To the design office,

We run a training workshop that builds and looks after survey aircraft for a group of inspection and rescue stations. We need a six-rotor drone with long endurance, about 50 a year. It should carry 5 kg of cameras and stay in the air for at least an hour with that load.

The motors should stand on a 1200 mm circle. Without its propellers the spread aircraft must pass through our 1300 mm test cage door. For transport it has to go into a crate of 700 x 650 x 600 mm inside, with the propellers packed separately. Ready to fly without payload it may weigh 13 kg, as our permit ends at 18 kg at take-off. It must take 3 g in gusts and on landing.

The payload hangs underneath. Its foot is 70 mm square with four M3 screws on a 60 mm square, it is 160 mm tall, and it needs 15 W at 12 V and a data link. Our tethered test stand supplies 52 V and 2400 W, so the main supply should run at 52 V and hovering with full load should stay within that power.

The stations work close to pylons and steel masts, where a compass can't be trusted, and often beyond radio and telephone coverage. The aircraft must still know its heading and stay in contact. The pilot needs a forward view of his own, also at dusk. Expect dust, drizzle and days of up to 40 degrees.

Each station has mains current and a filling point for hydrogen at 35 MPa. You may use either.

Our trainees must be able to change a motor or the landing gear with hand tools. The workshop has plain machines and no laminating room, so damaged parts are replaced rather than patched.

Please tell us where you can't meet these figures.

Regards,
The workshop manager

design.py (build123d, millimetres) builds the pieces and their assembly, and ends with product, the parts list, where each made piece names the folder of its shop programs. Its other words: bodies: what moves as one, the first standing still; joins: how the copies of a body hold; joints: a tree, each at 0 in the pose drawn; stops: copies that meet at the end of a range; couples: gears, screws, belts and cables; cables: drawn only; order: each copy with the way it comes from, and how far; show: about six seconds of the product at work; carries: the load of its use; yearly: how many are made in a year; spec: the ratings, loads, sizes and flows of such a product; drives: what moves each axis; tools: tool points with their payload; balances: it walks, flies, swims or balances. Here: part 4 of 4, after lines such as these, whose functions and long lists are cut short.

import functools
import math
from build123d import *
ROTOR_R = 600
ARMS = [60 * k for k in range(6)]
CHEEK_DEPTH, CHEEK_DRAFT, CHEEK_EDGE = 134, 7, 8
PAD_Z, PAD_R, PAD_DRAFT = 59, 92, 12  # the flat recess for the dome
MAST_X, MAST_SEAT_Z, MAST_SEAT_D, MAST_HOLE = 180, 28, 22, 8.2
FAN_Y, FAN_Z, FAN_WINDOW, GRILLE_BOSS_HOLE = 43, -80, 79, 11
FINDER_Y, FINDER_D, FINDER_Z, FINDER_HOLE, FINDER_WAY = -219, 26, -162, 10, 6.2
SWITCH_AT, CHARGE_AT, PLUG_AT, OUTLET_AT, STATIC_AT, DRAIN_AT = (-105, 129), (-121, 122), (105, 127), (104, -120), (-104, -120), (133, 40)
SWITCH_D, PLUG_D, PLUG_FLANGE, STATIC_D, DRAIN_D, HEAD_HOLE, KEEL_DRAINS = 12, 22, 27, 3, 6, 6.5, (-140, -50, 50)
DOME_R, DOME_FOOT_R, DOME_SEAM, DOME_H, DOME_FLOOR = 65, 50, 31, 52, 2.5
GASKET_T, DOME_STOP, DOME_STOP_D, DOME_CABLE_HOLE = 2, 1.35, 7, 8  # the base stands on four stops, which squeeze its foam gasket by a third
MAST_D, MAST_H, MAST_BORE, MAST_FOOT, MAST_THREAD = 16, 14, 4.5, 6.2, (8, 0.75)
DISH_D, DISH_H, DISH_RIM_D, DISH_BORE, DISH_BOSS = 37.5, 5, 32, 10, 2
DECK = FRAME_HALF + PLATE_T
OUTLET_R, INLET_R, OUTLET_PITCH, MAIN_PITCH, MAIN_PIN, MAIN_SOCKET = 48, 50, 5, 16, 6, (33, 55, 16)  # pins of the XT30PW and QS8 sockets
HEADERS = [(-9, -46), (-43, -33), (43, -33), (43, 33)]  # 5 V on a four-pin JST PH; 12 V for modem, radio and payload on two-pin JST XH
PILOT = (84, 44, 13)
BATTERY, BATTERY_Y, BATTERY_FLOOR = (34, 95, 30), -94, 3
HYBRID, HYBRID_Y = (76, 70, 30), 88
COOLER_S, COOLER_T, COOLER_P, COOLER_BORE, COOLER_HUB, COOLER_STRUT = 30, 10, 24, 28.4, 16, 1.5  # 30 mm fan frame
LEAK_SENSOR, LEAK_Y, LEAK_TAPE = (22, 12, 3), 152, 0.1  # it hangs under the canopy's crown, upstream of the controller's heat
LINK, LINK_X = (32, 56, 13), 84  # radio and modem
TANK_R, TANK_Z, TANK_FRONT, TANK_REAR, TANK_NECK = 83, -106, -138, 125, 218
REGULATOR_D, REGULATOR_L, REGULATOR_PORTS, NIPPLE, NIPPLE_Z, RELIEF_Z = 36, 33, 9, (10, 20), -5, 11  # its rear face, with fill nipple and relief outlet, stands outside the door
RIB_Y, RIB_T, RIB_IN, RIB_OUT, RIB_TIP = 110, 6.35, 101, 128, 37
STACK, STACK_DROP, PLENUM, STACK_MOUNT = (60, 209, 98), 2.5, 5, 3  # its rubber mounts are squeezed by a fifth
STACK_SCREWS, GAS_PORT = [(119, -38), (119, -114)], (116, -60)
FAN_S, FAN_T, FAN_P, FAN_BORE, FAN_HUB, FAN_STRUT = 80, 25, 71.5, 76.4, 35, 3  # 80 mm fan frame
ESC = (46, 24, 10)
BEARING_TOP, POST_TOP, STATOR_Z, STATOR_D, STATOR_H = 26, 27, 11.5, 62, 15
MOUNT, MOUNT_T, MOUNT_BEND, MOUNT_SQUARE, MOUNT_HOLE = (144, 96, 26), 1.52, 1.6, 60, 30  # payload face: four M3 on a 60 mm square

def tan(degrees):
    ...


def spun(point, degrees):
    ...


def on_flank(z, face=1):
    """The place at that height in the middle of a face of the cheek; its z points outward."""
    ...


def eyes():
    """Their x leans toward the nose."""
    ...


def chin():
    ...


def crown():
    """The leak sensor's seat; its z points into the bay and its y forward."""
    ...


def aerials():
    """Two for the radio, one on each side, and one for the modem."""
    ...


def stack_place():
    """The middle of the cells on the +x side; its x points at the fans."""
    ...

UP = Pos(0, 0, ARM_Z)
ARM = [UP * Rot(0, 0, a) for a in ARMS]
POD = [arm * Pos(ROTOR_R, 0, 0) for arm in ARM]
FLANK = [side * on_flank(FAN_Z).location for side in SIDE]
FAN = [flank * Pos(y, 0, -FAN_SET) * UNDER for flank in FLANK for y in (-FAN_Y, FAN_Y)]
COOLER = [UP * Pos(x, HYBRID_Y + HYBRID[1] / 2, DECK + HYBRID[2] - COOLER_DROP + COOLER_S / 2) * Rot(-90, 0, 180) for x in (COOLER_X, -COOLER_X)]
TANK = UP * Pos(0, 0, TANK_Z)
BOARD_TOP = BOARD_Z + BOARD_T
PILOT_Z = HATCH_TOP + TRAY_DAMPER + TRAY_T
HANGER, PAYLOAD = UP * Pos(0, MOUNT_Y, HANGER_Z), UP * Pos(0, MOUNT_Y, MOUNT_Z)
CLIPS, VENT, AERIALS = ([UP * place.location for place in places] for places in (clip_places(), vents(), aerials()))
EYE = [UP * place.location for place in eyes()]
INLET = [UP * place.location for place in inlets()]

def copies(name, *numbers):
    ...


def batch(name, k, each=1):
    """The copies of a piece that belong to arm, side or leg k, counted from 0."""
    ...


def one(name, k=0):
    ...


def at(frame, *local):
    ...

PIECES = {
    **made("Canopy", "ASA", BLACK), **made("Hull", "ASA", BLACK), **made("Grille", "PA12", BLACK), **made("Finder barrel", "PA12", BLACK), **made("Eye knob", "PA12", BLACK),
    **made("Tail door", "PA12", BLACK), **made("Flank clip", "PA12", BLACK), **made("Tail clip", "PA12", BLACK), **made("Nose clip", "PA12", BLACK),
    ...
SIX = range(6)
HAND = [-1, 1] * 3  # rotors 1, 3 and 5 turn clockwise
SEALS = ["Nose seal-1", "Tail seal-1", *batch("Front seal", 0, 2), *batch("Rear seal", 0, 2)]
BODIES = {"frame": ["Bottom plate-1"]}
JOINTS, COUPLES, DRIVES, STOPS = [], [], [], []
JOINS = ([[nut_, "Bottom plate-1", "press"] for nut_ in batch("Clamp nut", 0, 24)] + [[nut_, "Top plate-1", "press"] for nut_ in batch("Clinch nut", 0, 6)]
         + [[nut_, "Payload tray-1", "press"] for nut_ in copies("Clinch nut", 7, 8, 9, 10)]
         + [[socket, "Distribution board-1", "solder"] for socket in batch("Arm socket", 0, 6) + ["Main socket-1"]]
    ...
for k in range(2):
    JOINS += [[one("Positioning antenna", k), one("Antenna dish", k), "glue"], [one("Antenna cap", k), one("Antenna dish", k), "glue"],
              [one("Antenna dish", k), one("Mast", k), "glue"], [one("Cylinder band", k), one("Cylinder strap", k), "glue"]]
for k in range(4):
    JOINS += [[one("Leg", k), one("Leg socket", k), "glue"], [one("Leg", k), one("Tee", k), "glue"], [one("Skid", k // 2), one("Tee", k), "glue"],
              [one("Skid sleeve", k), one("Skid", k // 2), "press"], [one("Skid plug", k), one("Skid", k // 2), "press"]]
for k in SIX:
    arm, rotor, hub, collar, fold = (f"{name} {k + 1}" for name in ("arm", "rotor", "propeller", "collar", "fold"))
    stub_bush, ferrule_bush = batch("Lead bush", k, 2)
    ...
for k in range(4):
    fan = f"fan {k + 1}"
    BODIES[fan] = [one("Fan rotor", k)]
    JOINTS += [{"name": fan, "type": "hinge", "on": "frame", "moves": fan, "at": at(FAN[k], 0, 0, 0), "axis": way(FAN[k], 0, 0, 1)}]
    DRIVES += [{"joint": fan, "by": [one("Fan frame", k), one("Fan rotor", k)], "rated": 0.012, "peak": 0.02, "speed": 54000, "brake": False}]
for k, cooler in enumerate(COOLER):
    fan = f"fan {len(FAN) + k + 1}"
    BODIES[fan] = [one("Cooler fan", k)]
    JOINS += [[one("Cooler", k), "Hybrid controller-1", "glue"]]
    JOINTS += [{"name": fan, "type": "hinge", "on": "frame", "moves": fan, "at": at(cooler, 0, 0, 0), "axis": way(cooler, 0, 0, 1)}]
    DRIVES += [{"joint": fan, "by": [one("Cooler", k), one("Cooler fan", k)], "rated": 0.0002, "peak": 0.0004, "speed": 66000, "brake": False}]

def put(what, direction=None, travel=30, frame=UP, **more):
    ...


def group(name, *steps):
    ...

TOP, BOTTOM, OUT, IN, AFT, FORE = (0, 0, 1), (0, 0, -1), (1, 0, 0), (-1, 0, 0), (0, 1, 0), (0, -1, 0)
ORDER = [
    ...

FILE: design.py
    group("hull", put("Hull-1"), put(batch("Leg plate", 0, 4) + batch("Hanger plate", 0, 2), BOTTOM, 15), *[put(one("Air filter", k), BOTTOM, 15, INLET[k]) for k in range(2)], put(batch("Filter strip", 0, 2), TOP, 15),
          *[put(one("Aerial", k), BOTTOM, 15, place) for k, place in enumerate(AERIALS)], *[put(f"@eye {k + 1}", TOP, 20, EYE[k]) for k in range(2)], put("@finder", TOP, 20, chin().location),
          put(["Payload socket-1", "Arming switch-1", "Charge socket-1", "Main plug-1"], BOTTOM), put(["Panel nut-3", "Switch nut-1", "Switch nut-2", "Plug nut-1"], TOP)),
    group("payload mount", put("Payload hanger-1"), put(batch("Payload damper", 0, 4), BOTTOM, 15), put(batch("Damper nut", 0, 4), TOP, 15),
          put("Payload tray-1", BOTTOM, 15), put(copies("Clinch nut", 7, 8, 9, 10), TOP, 8), put(batch("Damper nut", 1, 4), BOTTOM, 15)),
    group("canopy", put("Canopy-1"), put(batch("Mast", 0, 2), TOP, 15), put(batch("Mast washer", 0, 2), BOTTOM), put(batch("Panel nut", 0, 2), BOTTOM), put(batch("Antenna dish", 0, 2), TOP, 10),
          put(batch("Positioning antenna", 0, 2), TOP, 10), put(batch("Antenna cap", 0, 2), TOP, 15), *[put(one("Vent plug", k), TOP, 10, place) for k, place in enumerate(VENT)],
          put("Leak sensor-1", BOTTOM), put(SEALS, BOTTOM, 10), *[put(f"@clip {k + 1}", (0, -0.5, -1), 25, place) for k, place in enumerate(CLIPS)],
          put("Dome gasket-1", TOP), put("Dome base-1", TOP), put(batch("Dome screw", 0, 4), TOP, 50), put(batch("Dome washer", 0, 4), BOTTOM), put(batch("Dome nut", 0, 4), BOTTOM),
          put("Satellite antenna-1", TOP, 45), put("Dome lid-1", TOP)),
    put("Bottom plate-1"), put(batch("Clamp nut", 0, 24), BOTTOM, 10), put(batch("Plate grommet", 0, 4), TOP, 8),
    put(batch("Standoff", 0, 12) + batch("Board post", 0, 4), TOP), put(batch("Standoff screw", 0, 12) + batch("Board screw", 0, 4), BOTTOM, 15),
    put("@board", TOP, 45), put(batch("Board screw", 1, 4), TOP, 40),
    put("@power 1", BOTTOM, 50), put("@power 2", BOTTOM, 50), put(batch("Rib screw", 0, 8), TOP, 50),
    *[step for k in SIX for step in (put(f"@clamp {k + 1}", TOP, 50), put(f"@arm {k + 1}", TOP, 50), put(one("Root clamp", k + 6), TOP), put(batch("Clamp bolt", k, 2), TOP, 55))],
    put("@top deck", TOP), put(batch("Clamp bolt", 1, 12) + copies("Standoff screw", *range(13, 21)) + batch("Rib screw", 1, 8), TOP, 55),
    put("@strap 1", BOTTOM, 130), put("@strap 2", BOTTOM, 130), put(batch("Strap screw", 0, 4), BOTTOM, 40), put("@nose bow", FORE), put(batch("Bow screw", 0, 2), FORE, 15),
    put("@avionics", TOP), put(batch("Hatch screw", 0, 4), TOP, 45), put(["Radio-1", "Modem-1", "Hybrid controller-1"], TOP, 45),
    put("@batteries", TOP, 45), put(batch("Tray screw", 0, 2) + batch("Controller screw", 0, 4), TOP, 45), *[put([one("Cooler", k), one("Cooler fan", k)], TOP) for k in range(2)],
    put("@hull", BOTTOM, 200),
    *[step for k in range(2) for step in (put(one("Grille", k), TOP, 10, FLANK[k]), put(batch("Grille screw", k, 4), TOP, 40, FLANK[k]))],
    put("@payload mount", BOTTOM, 70), put(batch("Hanger screw", 0, 4), BOTTOM, 15), put("@gear 1", BOTTOM), put("@gear 2", BOTTOM), put(batch("Leg screw", 0, 12), BOTTOM, 25),
    put("@cylinder", AFT, 480), put("@neck bow", AFT, 150), put(batch("Door post", 0, 2), AFT, 60), put("@door", AFT, 140), put(batch("Door screw", 0, 2), AFT, 40),
    put("@canopy", TOP, 70), *[put(one("Rim screw", k), TOP, 15, place) for k, place in enumerate(CLIPS)],
    *[put(f"@propeller {k + 1}", TOP, 20) for k in SIX],
]


# ---------------------------------------------------------------- wiring
def lead(d, finish, *stops, body="frame", frame=UP):
    """A cable through corners, each rounded to over three diameters. A stop is a point, or (body, point) from where another body carries it."""
    bodies, points = [], []
    for stop in stops:
        body, stop = stop if isinstance(stop[0], str) else (body, stop)
        bodies.append(body)
        points.append((frame * Pos(*stop)).position)
    ways = [(b - a).normalized() for a, b in zip(points, points[1:])]
    marks = [(bodies[0], points[0], ways[0])]
    for owner, corner, before, after in zip(bodies[1:], points[1:], ways, ways[1:]):
        back = 3.2 * d * tan(before.get_angle(after) / 2)
        marks += [(owner, corner - before * back, before), (owner, corner + after * back, after)] if back > 0.01 else [(owner, corner, after)]
    marks.append((bodies[-1], points[-1], ways[-1]))
    return {"d": d, "finish": finish, "through": [[owner, [round(v, 2) for v in point], [round(v, 4) for v in heading]] for owner, point, heading in marks]}


PLUS, MINUS, SIGNAL, DATA, HOSE = "red rubber", "black rubber", "white plastic", "grey plastic", "#3c78c8 plastic"
AWG10, AWG12, AWG16, AWG18, CORD, FINE = 5.5, 4, 3, 2.2, 2, 1.4  # outside diameters; a cord or fine lead holds its supply pair and its signal cores
PILOT_TOP, LINK_TOP, HYBRID_FRONT, HYBRID_REAR = PILOT_Z + PILOT[2] - 1, DECK + LINK[2], HYBRID_Y - HYBRID[1] / 2, HYBRID_Y + HYBRID[1] / 2
STACK_END, LOOP_Z, PORTS_Y, CHEEK_FLOOR = STACK[1] / 2, PILOT_TOP + 6, TANK_NECK + REGULATOR_PORTS, -CHEEK_DEPTH


def to_pilot(x, side, z, y=30):
    """Up through a notch of the hatch and over into a socket of the flight controller."""
    return [(x, side * y, z), (x, side * y, LOOP_Z), (x, side * 13, LOOP_Z), (x, side * 13, PILOT_TOP)]


def arm_leads(k):
    arm, f, pod_x = f"arm {k + 1}", ARM[k], ROTOR_R - ESC[0] / 2

    def through_arm(y, z):
        """Through stub, hinge and tube into the pod. The waves hold 29 mm of slack, of which folding takes 21."""
        stub = [(x, y, z + wave) for x, wave in ((140, 0), (158, 10), (186, -11), (212, 9), (231, 0))]
        tube_ = [(x, y, z + wave) for x, wave in ((268, 0), (286, 7), (311, -7), (341, 9), (374, -9), (406, 9), (431, 0))]
        return [*stub, (arm, tube_[0]), *tube_[1:], (ROTOR_R - 60, y, z - 4.5), (ROTOR_R - 35, y, z - 6.5), (pod_x, y, z - 10.5)]

    x, side = [(16.5, 1), (12.5, 1), (-12.5, 1), (-16.5, 1), (-12.5, -1), (12.5, -1)][k]
    signal = to_pilot(x, side, 6)[::-1] + [(*spun((92, 0), ARMS[k]), 5), (*spun((112, 0), ARMS[k]), 1.5)]
    signal += [(stop[0], (*spun(stop[1][:2], ARMS[k]), stop[1][2])) if isinstance(stop[0], str) else (*spun(stop[:2], ARMS[k]), stop[2]) for stop in through_arm(0, 1.5)]
    return ([lead(AWG16, pole, (OUTLET_R + 24, i * OUTLET_PITCH / 2, BOARD_TOP + 2.6), (90, i * OUTLET_PITCH / 2, BOARD_TOP + 2.6), (112, i * 1.6, -1), *through_arm(i * 1.6, -1), frame=f) for pole, i in ((PLUS, -1), (MINUS, 1))]
            + [lead(FINE, SIGNAL, *signal)]
            + [lead(AWG18, finish, (ESC[0] / 2 - 0.5, y, -13), (29.7, y, -13), (29.7, y, STATOR_Z), body=arm, frame=POD[k]) for finish, y in ((PLUS, -3), ("yellow rubber", 0), (MINUS, 3))])


def stack_back(y, z):
    """A point of the stack's inner face, z above its middle."""
    return at(stack_place(), -STACK[0] / 2, y, z)


def side_leads(i):
    """The leads of the side at +x (i = 1) or -x."""
    fan, drain = on_flank(FAN_Z).location, at(stack_place(), 19, DRAIN_AT[1], -STACK[2] / 2)
    runs = [*[(AWG12, pole, [stack_back(y, 38), (81.5, y, stack_back(y, 38)[2]), (81.5, y, 38), (60, y + 11, 38), (HYBRID[0] / 2, y + 11, 38)]) for pole, y in ((PLUS, 48.4), (MINUS, 52.6))],
            (AWG16, DATA, [stack_back(56.5, 43), (85.5, 56.5, stack_back(56.5, 43)[2]), (85.5, 56.5, 34), (60, 72, 38), (HYBRID[0] / 2, 72, 38)]),
            (6, HOSE, [(24, PORTS_Y, TANK_Z), (44, PORTS_Y, TANK_Z), (48, 210, -60), (68, 154, -52), (GAS_PORT[0], 132, GAS_PORT[1]), (GAS_PORT[0], STACK_END + 14, GAS_PORT[1])]),
            (4, HOSE, [drain, (*DRAIN_AT, CHEEK_FLOOR - 1)]),
            *[(CORD, MINUS, [at(fan, y, v, w) for v, w in ((FAN_S / 2 - 0.2, -14), (53, -14), (53, -45), (STACK[2] / 2 - STACK_DROP, -45))]) for y in (-FAN_Y, FAN_Y)],
            *[(AWG12, pole, [(u, BATTERY_Y + BATTERY[1] / 2, 25.5), (u, HYBRID_FRONT, 25.5)]) for pole, u in ((PLUS, 3), (MINUS, 8))],
            (CORD, DATA, [(5.5, BATTERY_Y + BATTERY[1] / 2, 29), (5.5, HYBRID_FRONT, 29)]),
            (FINE, DATA, [(MAST_X, 0, MAST_SEAT_Z + MAST_H + DISH_H + DISH_BOSS), (MAST_X, 0, 18.3), (162, 0, 18.3), (146, 0, 25), (132, 0, 25),  # a loop lets the canopy lift off
                          (126, 34, 25), (112, 34, 27), (112, -34, 27), (104, -34, 34), (102, 0, 38), (PILOT[0] / 2, 0, 38)]),
            (CORD, PLUS, [(*HEADERS[2], BOARD_TOP), (*HEADERS[2], 9), (86, -6, 9), (86, -6, DECK)]),
            (FINE, DATA, [(72, 5, LINK_TOP), (72, 5, 41), (PILOT[0] / 2, 5, 41)])]
    return [lead(d, finish, *[(i * u, v, w) for u, v, w in points]) for d, finish, points in runs]


def to_front_cheek(i, x, y, past=15):
    """Down through the front ways of both plates, past the stack and through the rib's window."""
    return [(i * x, y, 10), (i * x, y, y + 2), (i * x, -RIB_Y - past, y)]


def from_eye(k, i):
    return [at(eyes()[k].location, 0, 0, z) for z in (-1.5, -16)] + [(i * 16.5, -190, -2), (i * 16.5, -150, 9)]


def to_aerial(k):
    return [at(aerials()[k].location, 0, v, w) for v, w in ((0, -9), (0, 0))]


def cooler_lead(k, x):
    """From under the fan to the controller's rear face."""
    foot, out = -COOLER_S / 2, COOLER_T - 3
    return lead(FINE, MINUS, (x, foot, out), (x, foot - out, out), (x, foot - out, 0), frame=COOLER[k])


def chin_point(depth):
    return at(chin().location, 0, 0, -depth)


MAIN_END, MAIN_Z, LINK_FRONT, PLUG_TOP = INLET_R + MAIN_SOCKET[1] - 2, BOARD_TOP + MAIN_SOCKET[2] / 2, -LINK[1] / 2, CHEEK_FLOOR + 24
# Rails
#   52 V: two stacks in parallel (1500 W and 26 A each, 88 V unloaded), by 12 AWG pairs into the hybrid controller, which steps them down to 52 V and holds the fuse;
#         two 6S batteries in series back it up through an ideal diode, and a charger of their own holds them at 49.8 V.
#         10 AWG through the main plug and a QS8 socket to the distribution board: 48 A in loaded hover, 102 A at peak.
#         The test stand's lead takes the loop plug's place and feeds the board; it returns by a 10 AWG lead to the hybrid controller's minus, and leaves the pilot contacts open.
#   Three step-down converters on the distribution board, each behind a fuse of its own:
#    5 V, 1.3 A: flight controller, and through it both positioning antennas, camera, lamp and range finder; the hybrid controller's data lead is its second supply.
#         Its plug is of another series and pin count than those of 12 V, so that the leads can't be swapped.
#   12 V, 1.2 A: radio (and through it the satellite antenna) and modem.
#   12 V, 1.5 A: payload socket, behind a 2 A fuse at the converter's output; its data pins go to the radio, like the pilot camera's video.
#   12 V of the hybrid controller, 8 A: a four-core lead to each stack for its two fans, purge valve and thermistor; the gas solenoid; the pressure transducer; the leak sensor;
#         the fans of its two coolers.
# Motors 1 to 6: each has a 40 A speed controller in its pod, three 18 AWG phase leads (19 A rated, 31 A peak) and a signal lead from the flight controller.
#   They have no brake and no encoder, and their controllers let them coast, so that the propellers' carriers stay tight.
# Stop: the arming switch goes to the flight controller, which stops all six speed controllers. Pulling the main plug opens the 52 V rail, and its pilot contacts
#   open the gas solenoid's circuit and both batteries' enable loop, so that nothing stays live. A leak or a hot stack shuts the gas solenoid, and the batteries hold
#   a minute of hover for the landing. They are charged and balanced through the charge socket.
# Each lead ends in a keyed plug and each gas hose in a self-sealing coupling; only the plugs on the distribution board's 52 V rail are drawn
CABLES = [
    *[cable for k in SIX for cable in arm_leads(k)], *side_leads(1), *side_leads(-1),

    lead(AWG10, MINUS, (-MAIN_PITCH / 2, MAIN_END, MAIN_Z), (-MAIN_PITCH / 2, 160, MAIN_Z), (-MAIN_PITCH / 2, 160, 35), (-MAIN_PITCH / 2, HYBRID_REAR, 35)),
    lead(AWG10, PLUS, (109, 124, PLUG_TOP), (109, 124, -100), (127, 124, -76), (127, 124, -30), (72, 142, -30), (50, 178, -16), (MAIN_PITCH / 2, 170, MAIN_Z), (MAIN_PITCH / 2, MAIN_END, MAIN_Z)),
    lead(AWG10, PLUS, (109, 130, PLUG_TOP), (109, 130, -100), (127, 131, -76), (127, 131, -32), (78, 148, -32), (52, 190, -14), (28, 184, 10), (28, 160, 35), (28, HYBRID_REAR, 35)),
    lead(AWG10, MINUS, (102, 132.5, PLUG_TOP), (102, 132.5, -98), (121, 137, -76), (121, 137, -38), (80, 152, -38), (54, 197, -24), (24, 186, 0), (20, 165, 27), (20, HYBRID_REAR, 27)),  # the test stand's return
    lead(CORD, SIGNAL, (101, 127, PLUG_TOP), (101, 127, -92), (104, 120, -70), (104, 120, -31), (62, 142, -28), (38, 160, -12), (34, 156, 42), (34, HYBRID_REAR, 42)),
    lead(AWG16, DATA, (*CHARGE_AT, CHEEK_FLOOR + 16), (*CHARGE_AT, -100), (-127, 124, -76), (-127, 124, -30), (-66, 140, -30), (-36, 162, -14), (-28, 158, 35), (-28, HYBRID_REAR, 35)),
    lead(FINE, SIGNAL, (*SWITCH_AT, CHEEK_FLOOR + 20), (*SWITCH_AT, -90), (-104, 120, -70), (-104, 120, -36), (-60, 146, -34), (-17, 166, -8), (-16, 140, 12), *to_pilot(-16, 1, 12, 38)[:2], (-27.5, 13, LOOP_Z), (-27.5, 13, PILOT_TOP)),
    lead(CORD, PLUS, (*HEADERS[0], BOARD_TOP), (*HEADERS[0], 0), (0, -34, 12), (0, -34, 38), (0, -PILOT[1] / 2, 38)),
    lead(CORD, PLUS, (*HEADERS[3], BOARD_TOP), (*HEADERS[3], 13), (70, 20, 13), (84, -47, 13), *to_front_cheek(1, 84, -47)[1:], (*OUTLET_AT, -70), (*OUTLET_AT, CHEEK_FLOOR + 10)),
    lead(CORD, DATA, (86, LINK_FRONT, 27), (86, -51, 27), *to_front_cheek(1, 86, -51)[1:], (OUTLET_AT[0], OUTLET_AT[1] + 2, -80), (OUTLET_AT[0], OUTLET_AT[1] + 2, CHEEK_FLOOR + 10)),
    lead(FINE, MINUS, (90, LINK_FRONT, 30), (90, -55, 30), *to_front_cheek(1, 89, -55, 7), *to_aerial(0)),
    lead(FINE, MINUS, (93, LINK_FRONT, 27), (93, -52, 27), (93, -52, 15), (60, -64, 15), (-60, -64, 15), (-89, -55, 15), *to_front_cheek(-1, 89, -55, 7)[1:], *to_aerial(1)),
    lead(FINE, MINUS, (-86, LINK_FRONT, 27), (-86, -51, 27), *to_front_cheek(-1, 86, -51, 7)[1:], *to_aerial(2)),
    lead(STATIC_D, HOSE, (-PILOT[0] / 2, -6, 39), (-62, -6, 39), (-66, -34, 38), (-84, -47, 34), *to_front_cheek(-1, 84, -47), (*STATIC_AT, -70), (*STATIC_AT, CHEEK_FLOOR - 1)),  # the barometer reads the air outside
    lead(FINE, DATA, *from_eye(0, 1), (16.5, -70, 11), (82, -3, 12), (82, -3, DECK)),
    lead(FINE, DATA, *from_eye(1, -1), *to_pilot(-16.5, -1, 9)),
    lead(CORD, DATA, (0, 0, PAD_Z + DOME_STOP + DOME_FLOOR), (0, 0, 52), (-18, -7, 52), (-58, -7, 52), (-58, 7, 52), (44, 7, 52), (60, -8, 50), (74, -10, 42), (74, -10, LINK_TOP)),  # a loop lets the canopy lift off
    lead(FINE, DATA, (0, PILOT[1] / 2, 38), (0, HYBRID_FRONT, 38)),
    lead(CORD, DATA, (-27, PORTS_Y, -121.5), (-34, PORTS_Y + 2, -115), (-36, PORTS_Y + 9, -106), (-26, PORTS_Y + 6, -70), (-8, 200, -10), (16, 168, 42), (16, HYBRID_REAR, 42)),
    lead(FINE, DATA, (25.5, PORTS_Y, -123), (33, PORTS_Y + 2, -116), (34, PORTS_Y + 8, -106), (26, PORTS_Y + 6, -70), (16, 200, -10), (20, 168, 42), (20, HYBRID_REAR, 42)),
    lead(FINE, DATA, at(crown().location, 0, -LEAK_SENSOR[1] / 2, LEAK_SENSOR[2] / 2), (0, 170, 70), (-36, 166, 60), (-36, 148, 48), (0, 148, 42), (0, HYBRID_REAR, 42)),  # a loop lets the canopy lift off
    cooler_lead(0, 6), cooler_lead(1, -6),
    lead(1.2, DATA, (0, FINDER_Y - 6, FINDER_Z + 9), chin_point(-6), chin_point(4.5), (0, -229, -118), (0, -229, -62), (0, -190, 2), (0, -150, 12), (0, -60, 14), (0, -39, 14), (0, -39, LOOP_Z), (-5.5, -13, LOOP_Z), (-5.5, -13, PILOT_TOP)),
]


def spin(turns):
    return {**{f"rotor {k + 1}": HAND[k] * 360 * turns for k in SIX}, **{f"fan {k + 1}": 360 * turns for k in range(len(FAN + COOLER))}}


product = {
    "name": "Long-endurance hexacopter, 1200 mm",
    "yearly": 50,
    "pieces": PIECES, "bodies": BODIES, "joins": JOINS, "joints": JOINTS, "couples": COUPLES, "stops": STOPS, "drives": DRIVES, "order": ORDER, "cables": CABLES,
    "balances": True,
    "tools": [{"on": "Payload tray-1", "at": at(PAYLOAD, 0, 0, -MOUNT_T), "payload_kg": 5}],
    "carries": [{"on": ["Payload tray-1"], "newtons": 50}],
    "show": [{"move": spin(1), "seconds": 1.5}, {"move": spin(7), "seconds": 4.5, "steady": True}],
    "spec": {"grams": 13000, "size": [1300, None, None], "volts": 52, "watts": 2400,  # 18 kg at take-off less 5 kg of payload; width over the pods; power in loaded hover
             "loads": [{"on": "Motor base-1", "newtons": 88, "way": [0, 0, 1], "at": at(POD[0], 0, 0, BEARING_TOP)}],
             # From the regulator's outlets the gas goes on through the hoses among the cables to the stacks
             "flows": [{"of": "hydrogen", "bar": 0.6, "in": at(TANK, 0, TANK_NECK - 13, 0), "out": at(TANK, 22 * i, PORTS_Y, 0), "bore": 3} for i in (1, -1)]},
}
